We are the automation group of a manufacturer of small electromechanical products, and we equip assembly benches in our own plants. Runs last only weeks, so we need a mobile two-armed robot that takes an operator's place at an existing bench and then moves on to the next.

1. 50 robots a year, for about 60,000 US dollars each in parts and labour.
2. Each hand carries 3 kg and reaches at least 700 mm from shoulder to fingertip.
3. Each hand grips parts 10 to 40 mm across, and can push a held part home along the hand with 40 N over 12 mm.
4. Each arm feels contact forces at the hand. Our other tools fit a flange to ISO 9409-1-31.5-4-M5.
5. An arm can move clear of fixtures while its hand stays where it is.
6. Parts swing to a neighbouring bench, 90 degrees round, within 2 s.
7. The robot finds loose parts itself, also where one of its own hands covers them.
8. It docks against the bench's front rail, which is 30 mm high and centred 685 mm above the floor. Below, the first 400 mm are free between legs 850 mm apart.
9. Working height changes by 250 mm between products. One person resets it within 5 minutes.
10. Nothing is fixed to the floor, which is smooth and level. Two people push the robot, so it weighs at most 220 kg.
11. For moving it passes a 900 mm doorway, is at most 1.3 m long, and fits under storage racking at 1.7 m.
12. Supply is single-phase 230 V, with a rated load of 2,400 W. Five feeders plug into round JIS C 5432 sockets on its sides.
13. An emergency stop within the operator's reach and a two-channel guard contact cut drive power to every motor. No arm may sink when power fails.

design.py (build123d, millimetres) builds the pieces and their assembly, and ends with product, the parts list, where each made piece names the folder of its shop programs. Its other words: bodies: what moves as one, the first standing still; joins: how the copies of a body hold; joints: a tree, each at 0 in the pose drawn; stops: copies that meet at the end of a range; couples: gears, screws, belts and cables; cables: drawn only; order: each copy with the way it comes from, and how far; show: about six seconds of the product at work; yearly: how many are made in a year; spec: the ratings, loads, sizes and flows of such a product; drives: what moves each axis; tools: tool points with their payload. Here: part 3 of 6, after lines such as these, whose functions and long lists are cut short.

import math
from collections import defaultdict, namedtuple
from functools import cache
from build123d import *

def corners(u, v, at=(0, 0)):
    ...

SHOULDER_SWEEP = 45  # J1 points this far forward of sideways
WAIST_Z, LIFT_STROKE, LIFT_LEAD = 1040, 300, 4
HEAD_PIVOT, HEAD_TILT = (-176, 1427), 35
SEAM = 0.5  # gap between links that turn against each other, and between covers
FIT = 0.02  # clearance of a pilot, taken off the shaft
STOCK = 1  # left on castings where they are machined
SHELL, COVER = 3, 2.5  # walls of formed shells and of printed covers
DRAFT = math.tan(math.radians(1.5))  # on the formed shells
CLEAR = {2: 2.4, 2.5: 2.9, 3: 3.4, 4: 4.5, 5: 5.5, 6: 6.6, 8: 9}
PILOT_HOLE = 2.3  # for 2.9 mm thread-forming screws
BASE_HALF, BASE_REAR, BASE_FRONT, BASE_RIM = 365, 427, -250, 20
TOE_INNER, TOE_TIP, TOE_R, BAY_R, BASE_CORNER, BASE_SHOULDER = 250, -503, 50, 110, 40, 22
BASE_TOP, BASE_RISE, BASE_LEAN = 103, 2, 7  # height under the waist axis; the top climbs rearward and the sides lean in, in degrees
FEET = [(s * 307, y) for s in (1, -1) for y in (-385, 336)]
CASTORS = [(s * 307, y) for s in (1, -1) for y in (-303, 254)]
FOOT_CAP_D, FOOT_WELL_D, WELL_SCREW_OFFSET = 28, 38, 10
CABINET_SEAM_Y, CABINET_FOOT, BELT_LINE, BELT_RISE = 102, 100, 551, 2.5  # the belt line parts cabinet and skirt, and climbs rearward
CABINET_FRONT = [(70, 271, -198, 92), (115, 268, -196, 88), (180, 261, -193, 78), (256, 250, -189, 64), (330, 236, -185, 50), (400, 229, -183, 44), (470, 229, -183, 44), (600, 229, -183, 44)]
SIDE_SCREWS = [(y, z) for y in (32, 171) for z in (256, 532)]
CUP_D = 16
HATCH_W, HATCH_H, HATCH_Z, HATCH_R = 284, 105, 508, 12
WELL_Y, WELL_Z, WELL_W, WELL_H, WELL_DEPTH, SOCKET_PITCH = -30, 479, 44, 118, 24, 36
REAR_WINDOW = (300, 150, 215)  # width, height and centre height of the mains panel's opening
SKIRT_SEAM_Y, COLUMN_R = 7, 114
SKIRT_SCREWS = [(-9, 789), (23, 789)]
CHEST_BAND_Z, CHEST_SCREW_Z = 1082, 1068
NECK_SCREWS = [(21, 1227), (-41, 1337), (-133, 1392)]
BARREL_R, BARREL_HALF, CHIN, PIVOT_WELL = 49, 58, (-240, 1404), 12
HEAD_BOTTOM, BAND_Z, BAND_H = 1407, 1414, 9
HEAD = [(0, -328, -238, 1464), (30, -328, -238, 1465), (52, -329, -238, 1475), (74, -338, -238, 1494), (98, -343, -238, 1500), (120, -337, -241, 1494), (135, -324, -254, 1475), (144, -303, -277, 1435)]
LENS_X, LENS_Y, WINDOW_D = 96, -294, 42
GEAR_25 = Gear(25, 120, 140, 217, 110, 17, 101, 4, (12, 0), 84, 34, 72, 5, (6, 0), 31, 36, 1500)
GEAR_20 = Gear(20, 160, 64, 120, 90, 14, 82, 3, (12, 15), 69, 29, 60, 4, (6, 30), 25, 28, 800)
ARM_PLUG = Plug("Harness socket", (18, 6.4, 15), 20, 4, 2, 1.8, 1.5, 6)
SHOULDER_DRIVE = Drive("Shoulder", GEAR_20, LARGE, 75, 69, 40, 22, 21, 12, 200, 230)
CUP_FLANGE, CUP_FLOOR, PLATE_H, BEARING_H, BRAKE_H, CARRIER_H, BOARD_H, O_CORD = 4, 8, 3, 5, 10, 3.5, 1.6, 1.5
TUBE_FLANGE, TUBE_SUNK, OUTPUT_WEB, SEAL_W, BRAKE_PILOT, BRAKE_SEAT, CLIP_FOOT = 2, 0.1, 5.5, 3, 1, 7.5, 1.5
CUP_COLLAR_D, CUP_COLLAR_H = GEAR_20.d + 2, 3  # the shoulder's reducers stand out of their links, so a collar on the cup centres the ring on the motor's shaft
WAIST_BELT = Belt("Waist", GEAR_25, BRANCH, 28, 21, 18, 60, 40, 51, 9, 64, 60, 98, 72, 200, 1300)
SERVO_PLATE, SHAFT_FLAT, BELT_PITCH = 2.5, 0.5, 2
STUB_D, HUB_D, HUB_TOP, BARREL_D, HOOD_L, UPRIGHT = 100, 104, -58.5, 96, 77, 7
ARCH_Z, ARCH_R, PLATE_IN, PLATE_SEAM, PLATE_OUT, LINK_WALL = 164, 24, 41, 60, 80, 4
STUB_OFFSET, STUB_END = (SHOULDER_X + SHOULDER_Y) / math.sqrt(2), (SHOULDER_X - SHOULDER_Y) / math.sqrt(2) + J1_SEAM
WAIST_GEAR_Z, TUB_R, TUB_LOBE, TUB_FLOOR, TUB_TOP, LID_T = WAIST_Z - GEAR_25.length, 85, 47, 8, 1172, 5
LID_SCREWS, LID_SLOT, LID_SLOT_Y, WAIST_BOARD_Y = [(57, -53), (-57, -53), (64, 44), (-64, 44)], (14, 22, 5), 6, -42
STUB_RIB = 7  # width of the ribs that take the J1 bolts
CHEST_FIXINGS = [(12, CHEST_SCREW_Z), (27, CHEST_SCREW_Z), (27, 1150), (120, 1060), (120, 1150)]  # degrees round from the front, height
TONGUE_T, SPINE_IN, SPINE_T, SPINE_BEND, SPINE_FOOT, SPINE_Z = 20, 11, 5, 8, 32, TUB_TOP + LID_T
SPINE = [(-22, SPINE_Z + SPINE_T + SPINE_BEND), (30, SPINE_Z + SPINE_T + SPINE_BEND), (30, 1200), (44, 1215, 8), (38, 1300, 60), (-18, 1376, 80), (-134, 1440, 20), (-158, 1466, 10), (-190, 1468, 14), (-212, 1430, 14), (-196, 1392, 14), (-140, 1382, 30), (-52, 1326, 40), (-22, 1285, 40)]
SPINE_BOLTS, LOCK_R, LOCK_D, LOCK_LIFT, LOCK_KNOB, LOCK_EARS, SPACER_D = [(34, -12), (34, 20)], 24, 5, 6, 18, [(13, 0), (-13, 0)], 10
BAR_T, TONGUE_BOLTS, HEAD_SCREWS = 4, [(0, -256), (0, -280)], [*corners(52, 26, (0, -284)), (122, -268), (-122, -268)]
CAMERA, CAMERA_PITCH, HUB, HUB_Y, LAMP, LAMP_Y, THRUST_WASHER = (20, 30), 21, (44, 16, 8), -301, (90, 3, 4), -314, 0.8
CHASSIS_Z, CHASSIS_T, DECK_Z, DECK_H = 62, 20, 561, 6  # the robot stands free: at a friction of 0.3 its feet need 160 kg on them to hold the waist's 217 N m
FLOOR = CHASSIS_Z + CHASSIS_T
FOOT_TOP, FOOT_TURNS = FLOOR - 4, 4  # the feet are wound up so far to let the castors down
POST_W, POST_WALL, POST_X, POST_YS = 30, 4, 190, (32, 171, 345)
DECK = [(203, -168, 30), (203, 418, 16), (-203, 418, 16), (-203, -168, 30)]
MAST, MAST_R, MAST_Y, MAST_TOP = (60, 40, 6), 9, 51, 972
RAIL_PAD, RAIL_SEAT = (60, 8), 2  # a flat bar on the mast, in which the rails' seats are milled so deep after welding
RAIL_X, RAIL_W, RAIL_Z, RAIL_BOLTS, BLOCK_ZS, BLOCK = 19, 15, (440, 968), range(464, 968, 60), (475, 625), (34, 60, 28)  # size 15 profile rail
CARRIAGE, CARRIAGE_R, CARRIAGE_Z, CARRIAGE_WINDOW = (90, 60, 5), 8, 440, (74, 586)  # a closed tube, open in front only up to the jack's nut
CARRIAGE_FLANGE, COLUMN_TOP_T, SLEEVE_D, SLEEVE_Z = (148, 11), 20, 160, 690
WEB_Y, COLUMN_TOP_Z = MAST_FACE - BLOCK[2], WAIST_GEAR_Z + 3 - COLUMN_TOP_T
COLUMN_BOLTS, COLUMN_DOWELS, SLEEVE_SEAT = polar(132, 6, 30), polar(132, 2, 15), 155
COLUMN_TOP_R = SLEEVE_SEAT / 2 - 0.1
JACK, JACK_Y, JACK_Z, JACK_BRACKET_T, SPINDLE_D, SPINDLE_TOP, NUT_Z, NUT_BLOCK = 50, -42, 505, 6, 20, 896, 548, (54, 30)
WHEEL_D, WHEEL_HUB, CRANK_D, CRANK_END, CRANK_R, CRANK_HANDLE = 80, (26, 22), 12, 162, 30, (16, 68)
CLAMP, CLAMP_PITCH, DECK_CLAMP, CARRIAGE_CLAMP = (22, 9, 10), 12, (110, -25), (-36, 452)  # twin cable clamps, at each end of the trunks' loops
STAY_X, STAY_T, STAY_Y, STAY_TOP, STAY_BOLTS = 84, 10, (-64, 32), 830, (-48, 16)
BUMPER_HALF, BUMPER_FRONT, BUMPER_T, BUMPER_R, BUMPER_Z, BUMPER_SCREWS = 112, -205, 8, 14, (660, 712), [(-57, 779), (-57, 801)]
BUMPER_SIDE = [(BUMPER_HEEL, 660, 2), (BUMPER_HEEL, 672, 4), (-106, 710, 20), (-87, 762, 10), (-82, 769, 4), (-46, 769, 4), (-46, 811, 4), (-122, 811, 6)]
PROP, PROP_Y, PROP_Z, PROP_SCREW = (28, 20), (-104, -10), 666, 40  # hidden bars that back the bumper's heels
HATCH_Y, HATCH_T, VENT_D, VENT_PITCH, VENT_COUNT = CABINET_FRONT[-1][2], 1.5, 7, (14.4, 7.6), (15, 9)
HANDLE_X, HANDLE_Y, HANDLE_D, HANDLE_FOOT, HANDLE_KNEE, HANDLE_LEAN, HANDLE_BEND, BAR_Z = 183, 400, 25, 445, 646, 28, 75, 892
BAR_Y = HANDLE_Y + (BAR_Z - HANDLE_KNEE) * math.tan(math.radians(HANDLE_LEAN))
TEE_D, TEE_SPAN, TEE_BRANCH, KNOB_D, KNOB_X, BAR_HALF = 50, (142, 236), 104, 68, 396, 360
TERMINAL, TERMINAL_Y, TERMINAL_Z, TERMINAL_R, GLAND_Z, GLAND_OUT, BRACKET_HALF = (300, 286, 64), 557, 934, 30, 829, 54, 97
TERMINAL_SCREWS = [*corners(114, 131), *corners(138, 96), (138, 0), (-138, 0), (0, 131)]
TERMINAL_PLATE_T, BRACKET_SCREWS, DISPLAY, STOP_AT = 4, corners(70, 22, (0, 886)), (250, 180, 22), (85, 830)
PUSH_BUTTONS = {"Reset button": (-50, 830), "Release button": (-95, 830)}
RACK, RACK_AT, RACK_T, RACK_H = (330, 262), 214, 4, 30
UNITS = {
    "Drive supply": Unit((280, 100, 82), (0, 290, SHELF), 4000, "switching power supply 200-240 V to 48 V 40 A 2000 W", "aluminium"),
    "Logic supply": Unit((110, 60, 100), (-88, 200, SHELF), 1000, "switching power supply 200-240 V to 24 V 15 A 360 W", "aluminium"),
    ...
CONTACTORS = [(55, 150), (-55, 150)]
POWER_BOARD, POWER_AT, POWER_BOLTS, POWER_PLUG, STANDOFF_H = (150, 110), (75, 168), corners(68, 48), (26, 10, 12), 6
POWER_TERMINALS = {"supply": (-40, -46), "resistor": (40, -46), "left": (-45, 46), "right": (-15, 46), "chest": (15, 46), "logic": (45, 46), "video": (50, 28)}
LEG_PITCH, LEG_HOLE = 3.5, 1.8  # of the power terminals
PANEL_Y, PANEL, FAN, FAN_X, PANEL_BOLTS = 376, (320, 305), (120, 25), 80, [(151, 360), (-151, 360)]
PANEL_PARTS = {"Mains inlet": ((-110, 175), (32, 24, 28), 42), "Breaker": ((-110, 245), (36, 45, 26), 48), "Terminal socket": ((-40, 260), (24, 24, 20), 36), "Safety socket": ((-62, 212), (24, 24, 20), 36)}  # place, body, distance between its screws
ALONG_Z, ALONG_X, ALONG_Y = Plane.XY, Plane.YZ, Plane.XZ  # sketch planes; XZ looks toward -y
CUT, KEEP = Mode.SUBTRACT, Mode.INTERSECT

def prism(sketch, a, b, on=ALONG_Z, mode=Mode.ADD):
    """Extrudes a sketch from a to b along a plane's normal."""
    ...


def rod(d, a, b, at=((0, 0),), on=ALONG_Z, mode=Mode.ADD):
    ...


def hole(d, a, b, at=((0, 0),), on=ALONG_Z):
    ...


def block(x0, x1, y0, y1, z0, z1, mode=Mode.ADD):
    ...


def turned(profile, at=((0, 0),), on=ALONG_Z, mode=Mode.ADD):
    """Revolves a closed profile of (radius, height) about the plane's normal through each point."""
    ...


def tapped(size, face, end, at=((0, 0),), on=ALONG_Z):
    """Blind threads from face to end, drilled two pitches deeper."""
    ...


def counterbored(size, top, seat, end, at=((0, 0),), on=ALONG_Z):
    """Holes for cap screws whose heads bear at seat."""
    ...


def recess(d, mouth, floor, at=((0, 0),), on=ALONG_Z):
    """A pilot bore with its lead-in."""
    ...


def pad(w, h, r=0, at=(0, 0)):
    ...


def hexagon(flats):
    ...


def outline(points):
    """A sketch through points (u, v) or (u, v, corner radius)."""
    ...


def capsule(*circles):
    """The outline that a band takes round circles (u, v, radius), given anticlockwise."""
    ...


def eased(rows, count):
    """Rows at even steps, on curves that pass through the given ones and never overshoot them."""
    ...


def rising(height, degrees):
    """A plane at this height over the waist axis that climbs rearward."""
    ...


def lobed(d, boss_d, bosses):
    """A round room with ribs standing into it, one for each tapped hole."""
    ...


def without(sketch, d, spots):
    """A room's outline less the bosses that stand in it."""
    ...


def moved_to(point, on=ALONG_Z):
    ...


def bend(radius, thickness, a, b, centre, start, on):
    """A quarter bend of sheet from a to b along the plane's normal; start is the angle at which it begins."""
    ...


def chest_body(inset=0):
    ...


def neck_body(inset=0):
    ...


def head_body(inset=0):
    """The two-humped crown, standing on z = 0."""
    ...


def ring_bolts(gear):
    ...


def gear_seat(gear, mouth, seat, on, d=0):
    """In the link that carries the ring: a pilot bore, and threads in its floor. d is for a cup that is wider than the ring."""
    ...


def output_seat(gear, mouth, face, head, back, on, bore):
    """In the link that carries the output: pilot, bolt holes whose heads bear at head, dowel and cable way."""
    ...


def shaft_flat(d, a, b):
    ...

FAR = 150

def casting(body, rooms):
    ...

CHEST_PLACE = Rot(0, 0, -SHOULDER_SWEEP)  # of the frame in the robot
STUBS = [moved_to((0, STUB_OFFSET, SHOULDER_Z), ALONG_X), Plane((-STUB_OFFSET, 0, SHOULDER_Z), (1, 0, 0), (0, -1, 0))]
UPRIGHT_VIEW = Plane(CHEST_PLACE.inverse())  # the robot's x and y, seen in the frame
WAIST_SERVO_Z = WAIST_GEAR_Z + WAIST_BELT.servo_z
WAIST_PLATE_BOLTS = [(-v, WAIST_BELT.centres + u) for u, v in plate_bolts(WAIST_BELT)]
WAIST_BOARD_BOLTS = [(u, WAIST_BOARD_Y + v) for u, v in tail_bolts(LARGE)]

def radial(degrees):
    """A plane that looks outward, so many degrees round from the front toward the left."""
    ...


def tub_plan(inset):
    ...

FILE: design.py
@cache
def chest_casting():
    seat, floor = STUB_END - CUP_FLANGE + STOCK, WAIST_Z + TUB_FLOOR
    with BuildPart() as body:
        prism(tub_plan(0), WAIST_Z - 3 - STOCK, TUB_TOP + STOCK, UPRIGHT_VIEW)
        for stub in STUBS:
            rod(STUB_D, 0, STUB_END + STOCK, on=stub)
    with BuildPart() as tub:
        prism(without(tub_plan(LINK_WALL + 1), 14, LID_SCREWS), floor, TUB_TOP + FAR, UPRIGHT_VIEW)
        hole(12, floor, WAIST_SERVO_Z - SERVO_PLATE, WAIST_PLATE_BOLTS, UPRIGHT_VIEW)
    rooms = {"+Z": tub.part}
    for name, stub in zip(("+X", "-Y"), STUBS):
        with BuildPart() as bore:
            rod(SHOULDER_DRIVE.cup_d + 1.5, 25, seat, on=stub)
            prism(lobed(GEAR_20.d - 2 * STOCK - 1, STUB_RIB, ring_bolts(GEAR_20)), 25, seat, stub)
            rod(GEAR_20.d - 2 * STOCK, seat, STUB_END + FAR, on=stub)
        rooms[name] = bore.part
    return body.part, rooms


def skirt_relief():
    """Under the bulge's tip, where it swings over the skirt's rim."""
    return UPRIGHT_VIEW.location * pad(80, 24, 9, (0, WAIST_BELT.centres + TUB_LOBE + 5))


@cache
def make_chest_frame():
    """A tub on the waist reducer, with a stub for each J1 drive and a bulge for the waist's servo."""
    with BuildPart() as frame:
        add(casting(*chest_casting()))
        hole(260, WAIST_Z - 10, WAIST_Z - 3)
        prism(skirt_relief(), WAIST_Z - 10, WAIST_Z, mode=CUT)
        hole(260, TUB_TOP, TUB_TOP + 5)
        output_seat(GEAR_25, WAIST_Z - 3, WAIST_Z, WAIST_Z + TUB_FLOOR, WAIST_Z + TUB_FLOOR, ALONG_Z, 32)
        for stub in STUBS:
            hole(STUB_D + 2, STUB_END, STUB_END + 5, on=stub)
            gear_seat(GEAR_20, STUB_END, STUB_END - CUP_FLANGE, stub, CUP_COLLAR_D)
        tapped(5, TUB_TOP, TUB_TOP - 10, LID_SCREWS, UPRIGHT_VIEW)
        tapped(5, WAIST_SERVO_Z - SERVO_PLATE, WAIST_SERVO_Z - SERVO_PLATE - 11, WAIST_PLATE_BOLTS, UPRIGHT_VIEW)
        for degrees, z in CHEST_FIXINGS:
            for side in (1, -1):
                hole(3, TUB_R - 7, TUB_R + 1, [(0, z)], radial(SHOULDER_SWEEP + side * degrees))
    return frame.part


def spine_bolts():
    return [(side * x, y) for side in (1, -1) for x, y in SPINE_BOLTS]


@cache
def make_chest_lid():
    with BuildPart() as lid:
        with BuildSketch():
            Circle(TUB_R)
            add(pad(WAIST_BELT.flange + 6, 100, 6, (0, WAIST_BELT.centres - WAIST_BELT.flange / 2 + 47)), mode=CUT)
            add(pad(*LID_SLOT, (0, LID_SLOT_Y)), mode=CUT)  # for the head's cable
        extrude(amount=LID_T)
        hole(CLEAR[5], 0, LID_T, LID_SCREWS)
        hole(5, 0, LID_T, spine_bolts())
        hole(2.5, 0, LID_T, WAIST_BOARD_BOLTS)
    return lid.part


def chest_cover(front):
    """A left-hand cover; front and rear part through the shoulder's axis."""
    fixings = [f for f in CHEST_FIXINGS if (f[0] < 90) == front]
    stub = Plane(CHEST_PLACE * STUBS[0].location)
    with BuildPart() as room:
        add(chest_body(COVER))
        for degrees, z in fixings:
            hole(11, TUB_R, 140, [(0, z)], radial(degrees))
    with BuildPart() as cover:
        add(chest_body())
        add(room.part, mode=CUT)
        split(bisect_by=Plane.YZ.offset(SEAM / 2), keep=Keep.TOP)
        split(bisect_by=Plane(CHEST_PLACE * Plane.ZX.offset(STUB_OFFSET + (SEAM / 2) * (-1 if front else 1)).location), keep=Keep.BOTTOM if front else Keep.TOP)
        hole(STUB_D + 2, 60, 200, on=stub)
        for degrees, z in fixings:
            counterbored(3, 140, TUB_R + 7, TUB_R, [(0, z)], radial(degrees))
        if front:
            turned([(COLUMN_R - 0.6, CHEST_BAND_Z), (130, CHEST_BAND_Z), (130, CHEST_BAND_Z + 0.8), (COLUMN_R - 0.6, CHEST_BAND_Z + 0.8)], mode=CUT)
    return cover.part


def mirrored(piece):
    with BuildPart() as other:
        add(mirror(piece, Plane.YZ, mode=Mode.PRIVATE))
    return other.part


@cache
def make_chest_front_left():
    return chest_cover(True)


@cache
def make_chest_front_right():
    return mirrored(make_chest_front_left())


@cache
def make_chest_rear_left():
    return chest_cover(False)


@cache
def make_chest_rear_right():
    return mirrored(make_chest_rear_left())


# ================================================================ neck and head
def round_pivot(r, degrees):
    """A place at this radius from the head's pivot, so many degrees forward of straight up."""
    return HEAD_PIVOT[0] - r * math.sin(math.radians(degrees)), HEAD_PIVOT[1] + r * math.cos(math.radians(degrees))


LOCK_AT, STOP_PIN_AT, SPINE_OUT = round_pivot(LOCK_R, 0), round_pivot(LOCK_R, 180), SPINE_IN + SPINE_T
LOCK_HOLES, LOCK_SCREWS = [LOCK_AT, round_pivot(LOCK_R, HEAD_TILT)], [(LOCK_AT[0] + u, LOCK_AT[1] + v) for u, v in LOCK_EARS]
BAR_TOP, CROWN_Z = BAND_Z + BAR_T, BAND_Z + BAND_H
CAMERAS = [(side * LENS_X, LENS_Y + k * CAMERA_PITCH / 2) for side in (1, -1) for k in (1, -1)]


def spine(lock):
    foot = SPINE[0][0], SPINE[1][0]
    with BuildPart() as plate:
        prism(outline(SPINE), SPINE_IN, SPINE_OUT, ALONG_X)
        bend(SPINE_BEND, SPINE_T, -foot[0], -foot[1], (SPINE_OUT + SPINE_BEND, SPINE[0][1]), 180, ALONG_Y)
        block(SPINE_OUT + SPINE_BEND, SPINE_IN + SPINE_FOOT, *foot, SPINE_Z, SPINE_Z + SPINE_T)
        hole(CLEAR[5], SPINE_Z, SPINE_Z + SPINE_T, SPINE_BOLTS)
        hole(CLEAR[5], SPINE_IN, SPINE_OUT, [HEAD_PIVOT, STOP_PIN_AT], ALONG_X)
        hole(4, SPINE_IN, SPINE_OUT, NECK_SCREWS + LOCK_SCREWS * lock, ALONG_X)
        if lock:
            hole(10, SPINE_IN, SPINE_OUT, [LOCK_AT], ALONG_X)
    return plate.part


@cache
def make_spine_left():
    return spine(True)


@cache
def make_spine_right():
    return mirrored(spine(False))

def neck_shell(lock):
    with BuildPart() as room:
        add(neck_body(COVER))
        hole(12, SPINE_OUT, 90, NECK_SCREWS, ALONG_X)
        hole(PIVOT_WELL + 4, SPINE_OUT + 24, 90, [HEAD_PIVOT], ALONG_X)
    with BuildPart() as shell:
        add(neck_body())
        add(room.part, mode=CUT)
        split(bisect_by=Plane.YZ.offset(SEAM / 2), keep=Keep.TOP)
        counterbored(4, 90, SPINE_OUT + 5, SPINE_OUT, NECK_SCREWS, ALONG_X)
        hole(PIVOT_WELL, SPINE_OUT, 90, [HEAD_PIVOT], ALONG_X)  # a key reaches the pivot's bolt here
        prism(outline([round_pivot(42, 104), round_pivot(80, 98), round_pivot(80, 38), round_pivot(42, 32)]), 0, 26, ALONG_X, CUT)  # the tongue and the head's cable swing here
        if lock:
            hole(LOCK_KNOB + 1, 30, 90, [LOCK_AT], ALONG_X)
    return shell.part


@cache
def make_neck_left():
    return neck_shell(True)


@cache
def make_neck_right():
    return mirrored(neck_shell(False))


def tongue_side():
    with BuildSketch(mode=Mode.PRIVATE) as side:
        with Locations(HEAD_PIVOT):
            Circle(34)
        add(outline([(HEAD_PIVOT[0], BAR_TOP), (HEAD_PIVOT[0], BAR_TOP + 20), (-240, BAR_TOP + 16, 10), (-290, BAR_TOP + 16, 4), (-290, BAR_TOP)]))
        fillet([v for v in side.vertices() if abs(math.dist((v.X, v.Y), HEAD_PIVOT) - 34) < 0.01 and v.X < HEAD_PIVOT[0]], 10)
    return side.sketch


def tongue_slot():
    with BuildSketch(mode=Mode.PRIVATE) as slot:
        SlotArc(Edge.make_three_point_arc(*(round_pivot(LOCK_R, 180 + HEAD_TILT * k / 2) for k in range(3))), SPACER_D + 0.1)
    return slot.sketch


@cache
def make_head_tongue():
    """Turns between the spine's plates: the ends of its slot are the stops, and the lock drops into one of two holes."""
    half = TONGUE_T / 2
    with BuildPart() as tongue:
        prism(tongue_side(), -half, half)
        prism(tongue_slot(), -half, half, mode=CUT)
        hole(SPACER_D + 0.1, -half, half, [HEAD_PIVOT])
        hole(LOCK_D + 0.1, -half, half, LOCK_HOLES)
        tapped(5, -BAR_TOP, -BAR_TOP - 10, [(v, 0) for _, v in TONGUE_BOLTS], ALONG_Y)
    return tongue.part


@cache
def make_lock_body():
    """Flanged indexing plunger, with its spring inside."""
    with BuildPart() as body:
        rod(10 - FIT, 0, SPINE_T)
        prism(pad(36, 14, 6), SPINE_T, SPINE_T + 3)
        rod(13, SPINE_T, 30)
        hole(CLEAR[4], SPINE_T, SPINE_T + 3, LOCK_EARS)
        hole(LOCK_D + 0.06, 0, 40)
        hole(8.1, 8, 10 + LOCK_LIFT)
    return body.part


@cache
def make_lock_pin():
    """Its knob stands out of the neck, behind the head, with a waist for two fingers to pull it by."""
    reach, r = BARREL_HALF - SPINE_IN, LOCK_KNOB / 2
    knob = [(5.5, 31), (5.5, reach - 5), (r, reach - 3), (r, reach), (4.5, reach + 2), (4.5, reach + 11), (r, reach + 13), (r, reach + 15), (r - 1, reach + 16), (0, reach + 16)]
    with BuildPart() as pin:
        turned([(0, -5.5), (2, -5.5), (LOCK_D / 2, -5), (LOCK_D / 2, 8), (4, 8), (4, 10), (LOCK_D / 2, 10), (LOCK_D / 2, 31), *knob])
    return pin.part


@cache
def head_plan(inset=0):
    """The outline of the crown's rim."""
    half = eased(HEAD, 9)
    edge = lambda i, way: [Vector(row[0] - inset * (row[0] / HEAD[-1][0]) ** 8, row[i] + way * inset * (1 - (row[0] / HEAD[-1][0]) ** 16) ** 0.5) for row in half[:-1]]
    left = edge(1, 1) + [Vector(HEAD[-1][0] + 1 - inset, (HEAD[-1][1] + HEAD[-1][2]) / 2)] + edge(2, -1)[::-1]
    face = Face(Wire([Edge.make_spline(left + [Vector(-p.X, p.Y) for p in left[-2:0:-1]], periodic=True)]))
    return face if face.normal_at().Z > 0 else -face


def tongue_notch(z0, z1):
    block(-26, 26, -250, -220, z0, z1, CUT)


@cache
def make_head_crown():
    with BuildPart() as room:
        add(head_body(COVER))
        hole(7, -2, 100, HEAD_SCREWS)
    with BuildPart() as crown:
        add(head_body())
        add(room.part, mode=CUT)
        rod(7, BAR_TOP - CROWN_Z, 1, HEAD_SCREWS)
        hole(PILOT_HOLE, BAR_TOP - CROWN_Z, 6, HEAD_SCREWS)
        tongue_notch(-1, 14)
    return crown.part


@cache
def make_lamp_band():
    with BuildPart() as band:
        prism(head_plan(), 0, BAND_H)
        prism(head_plan(3), 0, BAND_H, mode=CUT)
        tongue_notch(BAR_T - 0.5, BAND_H)
    return band.part


@cache
def make_head_tray():
    lenses = [(side * LENS_X, LENS_Y) for side in (1, -1)]
    with BuildPart() as room:
        prism(head_plan(3.5), HEAD_BOTTOM + 2.5, BAND_Z)
        hole(10, HEAD_BOTTOM, BAND_Z, HEAD_SCREWS)
    with BuildPart() as tray:
        prism(head_plan(), HEAD_BOTTOM, BAND_Z)
        add(room.part, mode=CUT)
        hole(WINDOW_D + 0.2, HEAD_BOTTOM, HEAD_BOTTOM + 1.5, lenses)
        hole(WINDOW_D - 4, HEAD_BOTTOM, BAND_Z, lenses)
        counterbored(3, HEAD_BOTTOM, HEAD_BOTTOM + 3, BAND_Z, HEAD_SCREWS)
    return tray.part


def camera_bolts():
    return [(x + u, y) for x, y in CAMERAS for u in (13, -13)]


@cache
def make_camera_bar():
    half = [(68, -317, 6), (112, -322, 10), (131, -298, 8), (130, -262, 6), (108, -252, 10), (40, -249, 6)]
    with BuildPart() as bar:
        prism(outline(half + [(-x, y, r) for x, y, r in reversed(half)]), 0, BAR_T)
        hole(13, 0, BAR_T, CAMERAS)
        hole(2, 0, BAR_T, camera_bolts())
        hole(CLEAR[3], 0, BAR_T, HEAD_SCREWS)
        hole(CLEAR[5], 0, BAR_T, TONGUE_BOLTS)
    return bar.part


@cache
def make_head_camera():
    """A colour camera with its M12 lens looking down."""
    side, height = CAMERA
    with BuildPart() as camera:
        prism(pad(side, side, 2), 0, height)
        prism(pad(side + 12, 8, 2), 0, 2)
        rod(12, -BAR_T - 3, 0)
        hole(CLEAR[2], 0, 2, [(13, 0), (-13, 0)])
    return camera.part


# ================================================================ chassis and frame: welded steel
POSTS = [(side * POST_X, y) for side in (1, -1) for y in POST_YS]
RACK_BOLTS = corners(RACK[0] / 2 - 9, RACK[1] / 2 - 12, (0, RACK_AT))
COVER_SCREWS = [(x, y + WELL_SCREW_OFFSET) for x, y in FEET]
STAY_FEET = [(side * (STAY_X + STAY_T / 2), y) for side in (1, -1) for y in STAY_BOLTS]
JACK_BOLTS, HATCH_BOLTS, EARTH_STUD = [(18, -100), (-18, -100)], [(100, -156), (-100, -156)], (-150, 40)
DECK_TOP, DECK_SLOT, DECK_SLOT_Y = DECK_Z + DECK_H, (120, 24, 10), 100
DECK_CLAMPS = [(side * DECK_CLAMP[0], DECK_CLAMP[1]) for side in (1, -1)]
GUARD_BOLTS = [(80, -120), (-80, -120)]


def unit_bolts(unit, at=None):
    x, y = at or unit.at[:2]
    return [(x + way * (unit.size[0] / 2 + 7), y) for way in (1, -1)]


def bolts_of(*names):
    return [p for name in names for p in unit_bolts(UNITS[name])]


DECK_THREADS = HATCH_BOLTS + GUARD_BOLTS + bolts_of("Safety relay", "Braking resistor") + [p for at in CONTACTORS for p in unit_bolts(UNITS["Contactor"], at)]
SHELF_THREADS = bolts_of("Drive supply", "Logic supply", "Mains filter")
POST_THREADS, MAST_THREADS = [(0, z) for _, z in SIDE_SCREWS[:2]], [(side * RAIL_X, z) for side in (1, -1) for z in RAIL_BOLTS]


@cache
def make_chassis():
    half = [(274, BASE_FRONT + 26, BAY_R + 20), (274, -425, 20), (342, -425, 20), (342, BASE_REAR - 24, 25)]
    with BuildPart() as plate:
        prism(outline(half + [(-x, y, r) for x, y, r in reversed(half)]), 0, CHASSIS_T)
        hole(12, 0, CHASSIS_T, FEET + CASTORS)
        tapped(4, CHASSIS_T, CHASSIS_T - 9, RACK_BOLTS + PANEL_BOLTS + COVER_SCREWS + bolts_of("Computer", "Backup battery"))
        tapped(5, CHASSIS_T, CHASSIS_T - 9, [EARTH_STUD])
    return plate.part


def box_tube(w, d, wall, r, z0, z1, at=(0, 0)):
    prism(pad(w, d, r, at), z0, z1)
    prism(pad(w - 2 * wall, d - 2 * wall, r - wall, at), z0, z1, mode=CUT)


@cache
def make_post():
    with BuildPart() as post:
        box_tube(POST_W, POST_W, POST_WALL, 2 * POST_WALL, FLOOR, DECK_Z)
        hole(4, 0, POST_W, POST_THREADS, ALONG_X)
    return post.part


@cache
def make_mast():
    with BuildPart() as mast:
        box_tube(*MAST, MAST_R, FLOOR, MAST_TOP)
    return mast.part


@cache
def make_rail_pad():
    """The rib that is left between the two milled seats is the edge that both rails are set against."""
    w, t = RAIL_PAD
    with BuildPart() as bar:
        block(-w / 2, w / 2, -t, 0, *RAIL_Z)
        for side in (1, -1):
            prism(rail_seat(side), t - RAIL_SEAT, t, ALONG_Y, CUT)
        hole(4, 0, t, MAST_THREADS, ALONG_Y)
    return bar.part


def rail_seat(side):
    low, high, width = RAIL_Z[0] - 12, RAIL_Z[1] + 12, 22
    return pad(width, high - low, 10.5, (side * (RAIL_X - RAIL_W / 2 + width / 2), (low + high) / 2))


@cache
def make_deck():
    with BuildPart() as deck:
        prism(outline(DECK), 0, DECK_H)
        prism(outline([(55, -80, 8), (55, MAST_Y + MAST[1] / 2, 8), (-55, MAST_Y + MAST[1] / 2, 8), (-55, -80, 8)]), 0, DECK_H, mode=CUT)
        prism(pad(*DECK_SLOT, (0, DECK_SLOT_Y)), 0, DECK_H, mode=CUT)  # for the wires to contactors, safety relay and braking resistor
        hole(HANDLE_D + 1, 0, DECK_H, [(side * HANDLE_X, HANDLE_Y) for side in (1, -1)])
        hole(CLEAR[6], 0, DECK_H, STAY_FEET)
        hole(6, 0, DECK_H, JACK_BOLTS)
        hole(3, 0, DECK_H, DECK_CLAMPS)
        hole(4, 0, DECK_H, DECK_THREADS)
    return deck.part


SOCKET_D, SOCKET_WALL, SOCKET_SCREWS = 33.7, 4, (465, 500, 535)


@cache
def make_handle_socket():
    with BuildPart() as socket:
        rod(SOCKET_D, HANDLE_FOOT, DECK_Z)
        hole(SOCKET_D - 2 * SOCKET_WALL, HANDLE_FOOT, DECK_Z)
        hole(4, 0, SOCKET_D, [(0, z) for z in SOCKET_SCREWS], ALONG_X)
    return socket.part


@cache
def make_foot():
    with BuildPart() as foot:
        turned([(0, 0), (34, 0), (35, 1), (35, 8), (20, 13), (17, 20), (6, 22), (6, FOOT_TOP), (0, FOOT_TOP)])
        prism(hexagon(6), FOOT_TOP - 6, FOOT_TOP, mode=CUT)
    return foot.part


CASTOR_D, CASTOR_TRAIL, CASTOR_AXLE, SWIVEL_Z = 50, 12, 27, CHASSIS_Z - 8


@cache
def make_castor_stem():
    with BuildPart() as stem:
        turned([(0, SWIVEL_Z), (16, SWIVEL_Z), (16, SWIVEL_Z + 1.5), (10, SWIVEL_Z + 1.5), (10, SWIVEL_Z + 5), (20, SWIVEL_Z + 5), (20, CHASSIS_Z), (6, CHASSIS_Z), (6, FLOOR - 2), (0, FLOOR - 2)])
    return stem.part


@cache
def make_castor_fork():
    with BuildPart() as fork:
        turned([(r, SWIVEL_Z + z) for r, z in ((10.05, 1.6), (16.1, 1.6), (16.1, -1), (22, -1), (22, 4.9), (10.05, 4.9))])
        for side in (1, -1):
            prism(capsule((CASTOR_TRAIL, CASTOR_AXLE, 8), (6, SWIVEL_Z - 5, 5), (-6, SWIVEL_Z - 5, 5)), side * 16.5, side * 19, ALONG_X)
        rod(8, -17, 17, [(CASTOR_TRAIL, CASTOR_AXLE)], ALONG_X)
        rod(14, 14.1, 17, [(CASTOR_TRAIL, CASTOR_AXLE)], ALONG_X)
        rod(14, -14.1, -17, [(CASTOR_TRAIL, CASTOR_AXLE)], ALONG_X)
    return fork.part


@cache
def make_castor_wheel():
    r = CASTOR_D / 2
    with BuildPart() as wheel:
        turned([(4.04, -14), (r - 3, -14), (r, -10), (r, 10), (r - 3, 14), (4.04, 14)], [(CASTOR_TRAIL, CASTOR_AXLE)], ALONG_X)
    return wheel.part


@cache
def make_cover_boss(y):
    """Bonded under a base cover, so that it bears a foot set on it."""
    with BuildPart() as boss:
        rod(24, FLOOR, 130, [(0, y)])
        split(bisect_by=rising(BASE_TOP - SHELL, BASE_RISE), keep=Keep.BOTTOM)
    return boss.part


@cache
def make_foot_well(y):
    """Bonded under a foot's cap: the key for the foot and the cover's screw are both reached through it from above."""
    with BuildPart() as well:
        rod(FOOT_WELL_D, FLOOR, 130, [(0, y)])
        split(bisect_by=rising(BASE_TOP - SHELL, BASE_RISE), keep=Keep.BOTTOM)
        hole(FOOT_CAP_D + 1.2, FLOOR + 2, 130, [(0, y)])
        hole(12.5, FLOOR, FLOOR + 2, [(0, y)])
        hole(CLEAR[4], FLOOR, FLOOR + 2, [(0, y + WELL_SCREW_OFFSET)])
    return well.part


@cache
def make_screw_cup(length, lean):
    """Bonded in a shell's side; its floor lies on the frame, and its rim follows the shell."""
    with BuildPart() as cup:
        rod(CUP_D, 0, length + 10)
        split(bisect_by=Plane(Pos(0, 0, length) * Rot(-lean, 0, 0)), keep=Keep.BOTTOM)
        hole(CUP_D - 4, 3, length + 10)
        hole(CLEAR[4], 0, 3)
    return cup.part


# ================================================================ lift
BLOCK_BOLTS, SLEEVE_FIXINGS = corners(13, 13), [radial(degrees) for degrees in (30, 150, 270)]
CARRIAGE_BOLTS = [(side * (RAIL_X + u), z + v) for side in (1, -1) for z in BLOCK_ZS for u, v in BLOCK_BOLTS]
DRIVER_HOLES = [(x, z) for x, z in CARRIAGE_BOLTS if z > CARRIAGE_WINDOW[1]]
CARRIAGE_Y, CARRIAGE_TOP = WEB_Y - CARRIAGE[1] / 2, COLUMN_TOP_Z - CARRIAGE_FLANGE[1]
NUT_BOLTS, NUT_FLANGE_BOLTS = [(18, NUT_Z + 15), (-18, NUT_Z + 15)], [(18, JACK_Y), (-18, JACK_Y)]
WEB_FRONT, CARRIAGE_LIP, JACK_FACE, JACK_SCREWS = WEB_Y - CARRIAGE[2], WEB_Y - CARRIAGE[1], JACK_Y - JACK / 2, corners(18, 18, (0, JACK_Z))


def rail_section(gap=0):
    x = RAIL_W / 2 + gap
    half = [(x, 0), (x, -6), (x - 2, -8), (x - 2, -9), (x, -11 + gap), (x, -15 - gap)]
    return outline(half + [(-x, y) for x, y in reversed(half)])


@cache
def make_rail():
    with BuildPart() as rail:
        prism(rail_section(), *RAIL_Z)
        counterbored(4, 15, 10.5, 0, [(0, z) for z in RAIL_BOLTS], ALONG_Y)
    return rail.part


@cache
def make_rail_block():
    w, length, h = BLOCK
    with BuildPart() as runner:
        block(-w / 2, w / 2, -h, -4, -length / 2, length / 2)
        prism(rail_section(0.05), -length, length, mode=CUT)
        tapped(4, h, h - 7, BLOCK_BOLTS, ALONG_Y)
    return runner.part


def carriage_window():
    w, top = CARRIAGE_WINDOW
    return pad(w, top - CARRIAGE_Z + 12, 8.5, (0, (top + CARRIAGE_Z - 12) / 2))


def harness_notch():
    return pad(24, 56, 8.5, (0, CARRIAGE_TOP - 16))


@cache
def make_carriage():
    """The column: its closed section takes the waist's reaction, and twists 0.05 degrees at 85 N m."""
    front = -CARRIAGE_LIP, -CARRIAGE_LIP - CARRIAGE[2]
    with BuildPart() as carriage:
        box_tube(*CARRIAGE, CARRIAGE_R, CARRIAGE_Z, CARRIAGE_TOP, (0, CARRIAGE_Y))
        prism(carriage_window(), *front, ALONG_Y, CUT)
        prism(harness_notch(), -WEB_Y, -WEB_FRONT, ALONG_Y, CUT)
        hole(8, *front, DRIVER_HOLES, ALONG_Y)
        hole(CLEAR[4], -WEB_FRONT, -WEB_Y, CARRIAGE_BOLTS, ALONG_Y)
        hole(CLEAR[5], -WEB_FRONT, -WEB_Y, NUT_BOLTS, ALONG_Y)
        hole(CLEAR[3], -CARRIAGE[0], CARRIAGE[0], [CARRIAGE_CLAMP], ALONG_X)
    return carriage.part


def carriage_flange_blank(t):
    with BuildPart() as blank:
        rod(CARRIAGE_FLANGE[0], 0, t)
        prism(pad(60, 40, 8, (0, CARRIAGE_Y)), 0, t, mode=CUT)
        prism(pad(24, 40, 11, (0, -8)), 0, t, mode=CUT)
    return blank.part


@cache
def make_carriage_flange():
    """Welded on the column, then faced, tapped and reamed."""
    t = CARRIAGE_FLANGE[1]
    with BuildPart() as flange:
        add(carriage_flange_blank(t))
        hole(6, 0, t, COLUMN_BOLTS + COLUMN_DOWELS)
    return flange.part


@cache
def make_column_top():
    r, top = COLUMN_TOP_R, COLUMN_TOP_Z + COLUMN_TOP_T
    with BuildPart() as plate:
        turned([(11, COLUMN_TOP_Z), (r - 1, COLUMN_TOP_Z), (r, COLUMN_TOP_Z + 1), (r, top - 1), (r - 1, top), (11, top)])
        gear_seat(GEAR_25, top, WAIST_GEAR_Z, ALONG_Z)
        hole(GEAR_25.flange_d + FIT, WAIST_GEAR_Z - TUBE_FLANGE, WAIST_GEAR_Z)
        counterbored(6, top, COLUMN_TOP_Z + 10, COLUMN_TOP_Z, COLUMN_BOLTS)
        hole(6, COLUMN_TOP_Z, top, COLUMN_DOWELS)
        for plane in SLEEVE_FIXINGS:
            tapped(4, r + 0.2, r - 9, [(0, COLUMN_TOP_Z + 10)], plane)
    return plate.part


@cache
def make_sleeve():
    """Hides rails and screw when the column is up."""
    with BuildPart() as sleeve:
        rod(SLEEVE_D, SLEEVE_Z, COLUMN_TOP_Z + COLUMN_TOP_T)
        hole(SLEEVE_D - 2 * SHELL, SLEEVE_Z, WAIST_Z)
        recess(SLEEVE_SEAT, COLUMN_TOP_Z + COLUMN_TOP_T, COLUMN_TOP_Z)
        for plane in SLEEVE_FIXINGS:
            hole(CLEAR[4], 60, SLEEVE_D, [(0, COLUMN_TOP_Z + 10)], plane)
    return sleeve.part


@cache
def make_nut_block():
    w, h = NUT_BLOCK
    with BuildPart() as holder:
        block(-w / 2, w / 2, JACK_Y - 22, WEB_FRONT, NUT_Z, NUT_Z + h)
        hole(28.2, NUT_Z, NUT_Z + h, [(0, JACK_Y)])
        hole(CLEAR[4], NUT_Z, NUT_Z + h, NUT_FLANGE_BOLTS)
        tapped(5, -WEB_FRONT, -WEB_FRONT + 10, NUT_BOLTS, ALONG_Y)
    return holder.part


@cache
def make_jack_nut():
    """Bronze flange nut Tr20 x 4."""
    with BuildPart() as nut:
        rod(28, NUT_Z, NUT_Z + NUT_BLOCK[1], [(0, JACK_Y)])
        rod(46, NUT_Z - 6, NUT_Z, [(0, JACK_Y)])
        hole(SPINDLE_D + 0.1, NUT_Z - 6, NUT_Z + 40, [(0, JACK_Y)])
        hole(4, NUT_Z - 6, NUT_Z, NUT_FLANGE_BOLTS)
    return nut.part


@cache
def make_jack_case():
    with BuildPart() as case:
        prism(pad(JACK, JACK, 3, (0, JACK_Y)), JACK_Z - JACK / 2, JACK_Z + JACK / 2)
        hole(14.06, JACK_Z - 20, JACK_Z + JACK, [(0, JACK_Y)])
        hole(24.1, JACK_Z + 9.9, JACK_Z + 16.1, [(0, JACK_Y)])
        hole(12.06, -JACK_Y, -JACK_FACE, [(0, JACK_Z)], ALONG_Y)
        hole(18.1, -JACK_Y + 13.9, -JACK_Y + 18.1, [(0, JACK_Z)], ALONG_Y)
        tapped(6, -JACK_FACE, -JACK_FACE - 11, JACK_SCREWS, ALONG_Y)
    return case.part


@cache
def make_jack_spindle():
    with BuildPart() as spindle:
        turned([(0, JACK_Z - 19), (7, JACK_Z - 19), (7, JACK_Z + 10), (12, JACK_Z + 10), (12, JACK_Z + 16), (7, JACK_Z + 16), (7, JACK_Z + 26), (SPINDLE_D / 2, JACK_Z + 26), (SPINDLE_D / 2, SPINDLE_TOP - 2), (SPINDLE_D / 2 - 2, SPINDLE_TOP), (0, SPINDLE_TOP)], [(0, JACK_Y)])
        for z in (NUT_Z - 16, NUT_Z + NUT_BLOCK[1] + LIFT_STROKE):  # stop collars
            rod(26, z, z + 10, [(0, JACK_Y)])
    return spindle.part


CRANK_AXIS = moved_to((0, 0, JACK_Z), ALONG_Y)
WHEEL_SCREW, HANDLE_PIVOT = [(0, CRANK_END - WHEEL_HUB[1] + 6)], (-CRANK_R, CRANK_END + 10.5)


@cache
def make_jack_shaft():
    with BuildPart() as shaft:
        rod(CRANK_D - FIT, 7.5 - JACK_Y, CRANK_END)
        rod(18, 14 - JACK_Y, 18 - JACK_Y)
        shaft_flat(CRANK_D, CRANK_END - WHEEL_HUB[1], CRANK_END)
    return shaft.part


@cache
def make_handwheel():
    r, hub, a, b = WHEEL_D / 2, WHEEL_HUB[0] / 2, CRANK_END - WHEEL_HUB[1], CRANK_END
    with BuildPart() as wheel:
        turned([(CRANK_D / 2, a), (hub, a), (hub, b - 6), (r - 8, b - 6), (r - 8, b - 10), (r, b - 10), (r, b + 2), (r - 8, b + 2), (r - 8, b), (CRANK_D / 2, b)])
        for side in (1, -1):
            block(side * 4.05, side * 7, -CRANK_R - 7, 4 - CRANK_R, b, HANDLE_PIVOT[1] + 5)
        block(-7, 7, -CRANK_R - 7, -CRANK_R - 4, b, HANDLE_PIVOT[1] + 5)
        rod(4, -7, 7, [HANDLE_PIVOT], ALONG_X)
        hole(5, 0, hub, WHEEL_SCREW, ALONG_X)
    return wheel.part


@cache
def make_crank_handle():
    """Lies folded on the wheel. Swung out, it reaches through the open hatch, so that the hand turns outside the cabinet."""
    (d, length), axis = CRANK_HANDLE, Plane((0, *HANDLE_PIVOT), (1, 0, 0), (0, 1, 0))
    with BuildPart() as handle:
        rod(8, -4, 4, [HANDLE_PIVOT], ALONG_X)
        prism(pad(8, 8), 0, 9, axis)
        turned([(0, 9), (d / 2 - 2, 9), (d / 2, 24), (d / 2, length - 3), (d / 2 - 3, length), (0, length)], on=axis)
        hole(4.06, -4, 4, [HANDLE_PIVOT], ALONG_X)
    return handle.part


@cache
def make_cable_clamp():
    """Grips two trunks, which run along z; its screw runs along y."""
    w, t, length = CLAMP
    with BuildPart() as clamp:
        prism(pad(w, t, 1.5), -length / 2, length / 2)
        hole(ARM_PLUG.cable_d, -length, length, [(way * CLAMP_PITCH / 2, 0) for way in (1, -1)])
        hole(3.2, -t, t, on=ALONG_Y)
    return clamp.part


def angle_bracket(half, wall, face, reach, low):
    """Sheet that hangs under the deck: an upright whose front is at y = face, and a flange that runs to y = reach."""
    way = math.copysign(1, reach - face)
    root, knee = face + wall / 2 + way * 1.5 * wall, DECK_Z - 2 * wall
    block(-half, half, face, face + wall, low, knee)
    bend(wall, wall, -half, half, (root, knee), 90 if way > 0 else 0, ALONG_X)
    block(-half, half, root, reach, DECK_Z - wall, DECK_Z)


@cache
def make_jack_bracket():
    t = JACK_BRACKET_T
    with BuildPart() as bracket:
        angle_bracket(30, t, JACK_FACE - t, -110, JACK_Z - 30)
        hole(16, -JACK_FACE, t - JACK_FACE, [(0, JACK_Z)], ALONG_Y)
        hole(CLEAR[6], -JACK_FACE, t - JACK_FACE, JACK_SCREWS, ALONG_Y)
        hole(CLEAR[6], DECK_Z - t, DECK_Z, JACK_BOLTS)
    return bracket.part


# ================================================================ hatch, socket wells and bumper
MAGNETS, HATCH_AWAY = [(126, HATCH_Z), (-126, HATCH_Z)], 80
PROP_BOLTS = [(y, PROP_Z) for y in (-54, -37, -20)]


@cache
def make_hatch_frame():
    face = HATCH_Y + HATCH_T
    with BuildPart() as frame:
        angle_bracket(HATCH_W / 2 - 6, 2, face, -146, HATCH_Z - HATCH_H / 2 + 3)
        prism(pad(230, 78, 8, (0, HATCH_Z - 2)), 170, 190, ALONG_Y, CUT)
        hole(10.1, 170, 190, MAGNETS, ALONG_Y)
        hole(CLEAR[4], DECK_Z - 2, DECK_Z, HATCH_BOLTS)
    return frame.part


GUARD_Y, GUARD_T, GUARD_HALF, GUARD_LOW, GUARD_REACH = -136, 1.5, 120, 458, -176
GUARD_SLOTS = [(side * x, JACK_Z) for side in (1, -1) for x in range(16, 112, 8)]


@cache
def make_hatch_guard():
    """A tray under the deck that shuts the room behind the hatch off from the mains wiring; air passes its 4 mm slots."""
    t, top = GUARD_T, DECK_Z - 6
    flat, knee, root = GUARD_HALF - 2 * t, GUARD_LOW + 2 * t, GUARD_Y - t
    with BuildPart() as guard:
        angle_bracket(flat - 3, t, GUARD_Y, -112, knee)
        bend(t, t, 3 - flat, flat - 3, (root, knee), 270, ALONG_X)
        block(3 - flat, flat - 3, GUARD_REACH, root, GUARD_LOW, GUARD_LOW + t)
        block(-flat, flat, GUARD_Y, GUARD_Y + t, knee + 3, top - 3)
        for side, start in ((1, 0), (-1, 90)):
            bend(t, t, knee + 3, top - 3, (side * flat, root), start, ALONG_Z)
            block(side * (GUARD_HALF - t), side * GUARD_HALF, GUARD_REACH, root, knee + 3, top - 3)
        hole(8, GUARD_LOW, GUARD_LOW + t, HATCH_BOLTS)  # the hatch frame's screws and their key pass here
        for at in GUARD_SLOTS:
            prism(pad(4, 70, 1.5, at), -GUARD_Y, -GUARD_Y - t, ALONG_Y, CUT)
        hole(CRANK_D + 3, -GUARD_Y, -GUARD_Y - t, [(0, JACK_Z)], ALONG_Y)
        hole(CLEAR[4], DECK_Z - t, DECK_Z, GUARD_BOLTS)
    return guard.part


@cache
def make_hatch():
    (dx, dy), (across, rows) = VENT_PITCH, VENT_COUNT
    vents = [((i - (across - 1 - j % 2) / 2) * dx, (j - (rows - 1) / 2) * dy) for j in range(rows) for i in range(across - j % 2)]
    with BuildPart() as hatch:
        prism(pad(HATCH_W, HATCH_H, HATCH_R), 0, HATCH_T)
        for side in (1, -1):
            prism(pad(6, 4, 0.8, (side * 55, 0.8 - HATCH_H / 2)), 0, HATCH_T)
        hole(VENT_D, 0, HATCH_T, vents)
    return hatch.part


@cache
def make_hatch_pull():
    with BuildPart() as pull:
        prism(pad(22, 26, 3, (0, HATCH_H / 2 + 3)), 0, 5)
        prism(pad(16, 14, 2, (0, HATCH_H / 2 + 10)), 1.5, 5, mode=CUT)
    return pull.part


WELL_X = CABINET_FRONT[-1][1] - (CABINET_SEAM_Y - WELL_Y) * DRAFT  # the shell's face there
WELL_SOCKETS = [(0, k * SOCKET_PITCH) for k in (1, 0, -1)]


@cache
def make_socket_well(count):
    """Bonded in the cabinet's side, whose face is at z = 0."""
    with BuildPart() as well:
        prism(pad(WELL_W - 0.4, WELL_H - 0.4, 7.8), -WELL_DEPTH, 0)
        prism(pad(WELL_W + 10, WELL_H + 6, 10), -SHELL - 2.25, -SHELL - 0.25)
        prism(pad(WELL_W - 4, WELL_H - 4, 6), 3 - WELL_DEPTH, 0, mode=CUT)
        hole(16.2, -WELL_DEPTH, 0, WELL_SOCKETS[:count])
    return well.part


@cache
def make_user_socket():
    """Round socket to JIS C 5432, with its cap."""
    with BuildPart() as socket:
        turned([(0, -16), (8, -16), (8, 0), (13, 0), (13, 3), (11.5, 3), (11.5, 16), (10, 17.5), (0, 17.5)])
    return socket.part


@cache
def make_stay():
    """Stands on the deck and carries bumper and skirt."""
    with BuildPart() as stay:
        block(0, STAY_T, *STAY_Y, DECK_TOP, STAY_TOP)
        tapped(6, DECK_TOP, DECK_TOP + 15, [(STAY_T / 2, y) for y in STAY_BOLTS])
        hole(6, 0, STAY_T, BUMPER_SCREWS + PROP_BOLTS, ALONG_X)
        hole(4, 0, STAY_T, SKIRT_SCREWS, ALONG_X)
    return stay.part


@cache
def make_bumper_prop():
    """A set screw in its end passes the skirt and bears on the bumper's heel: a knock on the bar goes straight into the stay."""
    w, h = PROP
    with BuildPart() as prop:
        block(0, w, *PROP_Y, PROP_Z - h / 2, PROP_Z + h / 2)
        hole(CLEAR[6], 0, w, PROP_BOLTS, ALONG_X)
        tapped(8, -PROP_Y[0], -PROP_Y[0] - 20, [(w / 2, PROP_Z)], ALONG_Y)
    return prop.part


@cache
def make_bumper():
    """Meets the edge of the workbench."""
    inner, root = BUMPER_HALF - BUMPER_T - BUMPER_R, BUMPER_FRONT + BUMPER_T + BUMPER_R
    with BuildPart() as bumper:
        block(-inner, inner, BUMPER_FRONT, BUMPER_FRONT + BUMPER_T, *BUMPER_Z)
        for side, start in ((1, 270), (-1, 180)):
            bend(BUMPER_R, BUMPER_T, *BUMPER_Z, (side * inner, root), start, ALONG_Z)
            prism(outline([(root, BUMPER_Z[0]), *BUMPER_SIDE, (root, BUMPER_Z[1])]), side * BUMPER_HALF, side * (BUMPER_HALF - BUMPER_T), ALONG_X)
        hole(CLEAR[6], -BUMPER_HALF, BUMPER_HALF, BUMPER_SCREWS, ALONG_X)
    return bumper.part


# ================================================================ handle and terminal
HANDLE_WALL, TEE_STOP = 3, 16  # the tube ends this far short of the bar's axis
HANDLE_SLANT = (BAR_Z - HANDLE_KNEE) / math.cos(math.radians(HANDLE_LEAN)) - TEE_STOP
BRACKET_TOP, LEVER_L, COLLAR_D, COLLAR_W = BAR_Z + 26, 48, 42, 12
BAR_HOLE = [(-BRACKET_HALF - COLLAR_W / 2, 0)]  # for the tilt lever's set screw
HANDLE_WAY = Vector(0, math.sin(math.radians(HANDLE_LEAN)), math.cos(math.radians(HANDLE_LEAN)))


@cache
def make_handle_tube():
    with BuildPart() as tube:
        with BuildLine() as path:
            FilletPolyline((0, 0, HANDLE_FOOT), (0, 0, HANDLE_KNEE), Vector(0, 0, HANDLE_KNEE) + HANDLE_WAY * HANDLE_SLANT, radius=HANDLE_BEND)
        with BuildSketch(Plane.XY.offset(HANDLE_FOOT)):
            Circle(HANDLE_D / 2)
            Circle(HANDLE_D / 2 - HANDLE_WALL, mode=CUT)
        sweep(path=path.line)
    return tube.part


@cache
def make_handle_bar():
    with BuildPart() as bar:
        rod(HANDLE_D, -BAR_HALF, BAR_HALF, on=ALONG_X)
        hole(HANDLE_D - 2 * HANDLE_WALL, -BAR_HALF, BAR_HALF, on=ALONG_X)
        hole(6.2, 0, HANDLE_D, BAR_HOLE, ALONG_Y)
    return bar.part


@cache
def make_tee():
    """Along x from the handle tube; its branch points along -z."""
    r, (a, b) = TEE_D / 2, (x - HANDLE_X for x in TEE_SPAN)
    with BuildPart() as tee:
        turned([(0, a), (r - 3, a), (r - 1, a + 3), (r, a + 20), (r, b - 3), (r - 2, b), (0, b)], on=ALONG_X)
        turned([(0, 0), (r - 1, 0), (r - 2, -40), (r - 6, 4 - TEE_BRANCH), (r - 8, -TEE_BRANCH), (0, -TEE_BRANCH)])
        hole(HANDLE_D + 0.3, a, b, on=ALONG_X)
        recess(HANDLE_D + 0.3, -TEE_BRANCH, -TEE_STOP)
    return tee.part

@cache
def make_grip():
    a, b, r = TEE_SPAN[1], KNOB_X, KNOB_D / 2
    with BuildPart() as grip:
        with BuildSketch(Plane.XZ):
            with BuildLine():
                Spline((22, a), (23.5, a + 25), (25.5, a + 62), (24, a + 100), (22.5, b - 38), (27, b - 25), (r, b - 15))
                Spline((r, b - 15), (r - 2, b - 8), (r - 14, b - 2), (0, b))
                Polyline((0, b), (0, BAR_HALF + 1), (HANDLE_D / 2 + 0.15, BAR_HALF + 1), (HANDLE_D / 2 + 0.15, a), (22, a))
            make_face()
        revolve(axis=Axis.Z)
        turned([(0, a + 14), (19.5, a + 14), (22.5, a + 62), (20.5, BAR_HALF - 14), (0, BAR_HALF - 14)], mode=CUT)  # hollow but for two lands on the bar
        turned([(0, BAR_HALF), (10, BAR_HALF), (10, BAR_HALF + 4), (19, BAR_HALF + 4), (r - 4, b - 15), (r - 15, b - 6), (0, b - 4)], mode=CUT)
    return grip.part


@cache
def make_terminal_bracket():
    """A hood whose cheeks hang on the handle bar."""
    cheek = outline([(TERMINAL_Y, BRACKET_TOP), (BAR_Y - 34, BRACKET_TOP, 4), (BAR_Y - 34, BAR_Z - 72, 38), (TERMINAL_Y, BAR_Z - 72)])
    with BuildPart() as bracket:
        block(-BRACKET_HALF, BRACKET_HALF, TERMINAL_Y - 5, TERMINAL_Y, GLAND_Z + 24, BRACKET_TOP)
        block(-BRACKET_HALF, BRACKET_HALF, BAR_Y - 30, TERMINAL_Y, BRACKET_TOP - 4, BRACKET_TOP)
        for side in (1, -1):
            prism(cheek, side * BRACKET_HALF, side * (BRACKET_HALF - 6), ALONG_X)
        hole(HANDLE_D + 0.3, -150, 150, [(BAR_Y, BAR_Z)], ALONG_X)
        hole(CLEAR[4], -TERMINAL_Y, 5 - TERMINAL_Y, BRACKET_SCREWS, ALONG_Y)
        hole(CLEAR[5], -BRACKET_HALF, 6 - BRACKET_HALF, [(BAR_Y, BAR_Z - LEVER_L)], ALONG_X)
    return bracket.part


@cache
def make_tilt_lever():
    """Keeps the terminal upright: a set screw passes through one wall of the bar and bears on the other, and a screw with a knob ties it to the bracket."""
    with BuildPart() as lever:
        prism(capsule((0, 0, COLLAR_D / 2), (0, -LEVER_L, COLLAR_D / 2)), 0, COLLAR_W)
        hole(HANDLE_D + 0.3, 0, COLLAR_W)
        hole(5, 0, COLLAR_W, [(0, -LEVER_L)])
        hole(6, 0, -COLLAR_D, [(0, COLLAR_W / 2)], ALONG_X)
    return lever.part


@cache
def make_bar_collar():
    with BuildPart() as collar:
        rod(COLLAR_D, 0, COLLAR_W)
        hole(HANDLE_D + 0.05, 0, COLLAR_W)
        hole(6, 0, -COLLAR_D, [(0, COLLAR_W / 2)], ALONG_X)
    return collar.part


@cache
def make_bar_spacer():
    length = TEE_SPAN[0] - BRACKET_HALF - COLLAR_W
    with BuildPart() as spacer:
        turned([(HANDLE_D / 2 + 0.2, 0), (16, 0), (16, 5), (20, 6), (20, length - 9), (16, length - 8), (16, length), (HANDLE_D / 2 + 0.2, length)])
    return spacer.part


@cache
def make_terminal_plate():
    (w, h, _), t = TERMINAL, TERMINAL_PLATE_T
    with BuildPart() as plate:
        prism(pad(w - 4, h - 4, TERMINAL_R - 2, (0, TERMINAL_Z)), 0, t)
        hole(CLEAR[3], 0, t, [(u, TERMINAL_Z + v) for u, v in TERMINAL_SCREWS])
        hole(4, 0, t, BRACKET_SCREWS)
        hole(20.3, 0, t, [(0, GLAND_Z)])
    return plate.part


@cache
def make_terminal_case():
    """Open toward -z; the display and the stop button look out of its other side."""
    (w, h, depth), t = TERMINAL, TERMINAL_PLATE_T
    screen = (0, TERMINAL_Z + 28)
    screws = [(u, TERMINAL_Z + v) for u, v in TERMINAL_SCREWS]
    with BuildPart() as room:
        prism(pad(w - 2 * SHELL, h - 2 * SHELL, TERMINAL_R - SHELL, (0, TERMINAL_Z)), t, depth - SHELL)
        hole(8, t, depth, screws)
    with BuildPart() as case:
        prism(pad(w, h, TERMINAL_R, (0, TERMINAL_Z)), t, depth)
        fillet(case.faces().sort_by(Axis.Z)[-1].edges(), 5)
        add(room.part, mode=CUT)
        hole(PILOT_HOLE, t, 15, screws)
        prism(pad(DISPLAY[0] - 16, DISPLAY[1] - 16, 3, screen), 40, depth, mode=CUT)
        hole(22.3, 40, depth, [STOP_AT, *PUSH_BUTTONS.values()])
    return case.part


@cache
def make_stop_button():
    with BuildPart() as button:
        turned([(0, -40), (11, -40), (11, 0), (15, 0), (15, 8), (9, 8), (9, 16), (20, 16), (19, 24), (12, 28), (0, 29)])
    return button.part


@cache
def make_push_button():
    """Its face lies sunk in a collar, so that it isn't pressed by chance."""
    with BuildPart() as button:
        turned([(0, -40), (11, -40), (11, 0), (15, 0), (15, 8), (11, 8), (11, 5), (0, 5)])
    return button.part


@cache
def make_elbow_gland():
    """A right-angle cable gland M20; its thread points along -z and its outlet along -y."""
    with BuildPart() as gland:
        turned([(0, -10), (10, -10), (10, 0), (22, 0), (22, 6), (15, 8), (12, 26), (10.5, GLAND_OUT + 11), (0, GLAND_OUT + 11)])
        rod(17, 0, 22, [(0, GLAND_OUT)], ALONG_Y)
        hole(13, -10, GLAND_OUT + 6.5)
        hole(12, 0, 22, [(0, GLAND_OUT)], ALONG_Y)
    return gland.part


# ================================================================ controller
POWER_HOLES = [(POWER_AT[0] + u, POWER_AT[1] + v) for u, v in POWER_BOLTS]
FAN_Z, FAN_BOLTS = REAR_WINDOW[2], corners(52.5, 52.5)


def on_shelf(points):
    return [(x, y - RACK_AT) for x, y in points]


@cache
def make_rack_shelf():
    """A hat section: air passes under the supplies."""
    (w, d), t = RACK, RACK_T
    edge = d / 2 - 26
    with BuildPart() as shelf:
        block(-w / 2, w / 2, 2 * t - edge, edge - 2 * t, RACK_H - t, RACK_H)
        for way, upper, lower in ((1, 0, 180), (-1, 90, 270)):
            bend(t, t, -w / 2, w / 2, (way * (edge - 2 * t), RACK_H - 2 * t), upper, ALONG_X)
            block(-w / 2, w / 2, way * (edge - t), way * edge, 2 * t, RACK_H - 2 * t)
            bend(t, t, -w / 2, w / 2, (way * (edge + t), 2 * t), lower, ALONG_X)
            block(-w / 2, w / 2, way * (edge + t), way * d / 2, 0, t)
        hole(CLEAR[4], 0, t, on_shelf(RACK_BOLTS))
        hole(4, RACK_H - t, RACK_H, on_shelf(SHELF_THREADS))
        hole(3, RACK_H - t, RACK_H, on_shelf(POWER_HOLES))
    return shelf.part


@cache
def make_unit(name):
    """A boxed unit with two ears and a terminal strip on top."""
    w, d, h = UNITS[name].size
    with BuildPart() as unit:
        prism(pad(w, d, 2), 0, h - 6)
        prism(pad(w + 28, 16, 3), 0, 2)
        prism(pad(w - 10, 12), h - 6, h)
        hole(CLEAR[4], 0, 2, unit_bolts(UNITS[name], (0, 0)))
    return unit.part


def terminal_legs(x, y):
    return [(x + LEG_PITCH * (k - 3), y) for k in range(7)]


@cache
def make_power_board():
    with BuildPart() as board:
        prism(pad(*POWER_BOARD, 3), 0, BOARD_H)
        hole(3.2, 0, BOARD_H, POWER_BOLTS)
        hole(LEG_HOLE, 0, BOARD_H, [leg for at in POWER_TERMINALS.values() for leg in terminal_legs(*at)])
    return board.part


def ears(name):
    return [(way * PANEL_PARTS[name][2] / 2, 0) for way in (1, -1)]
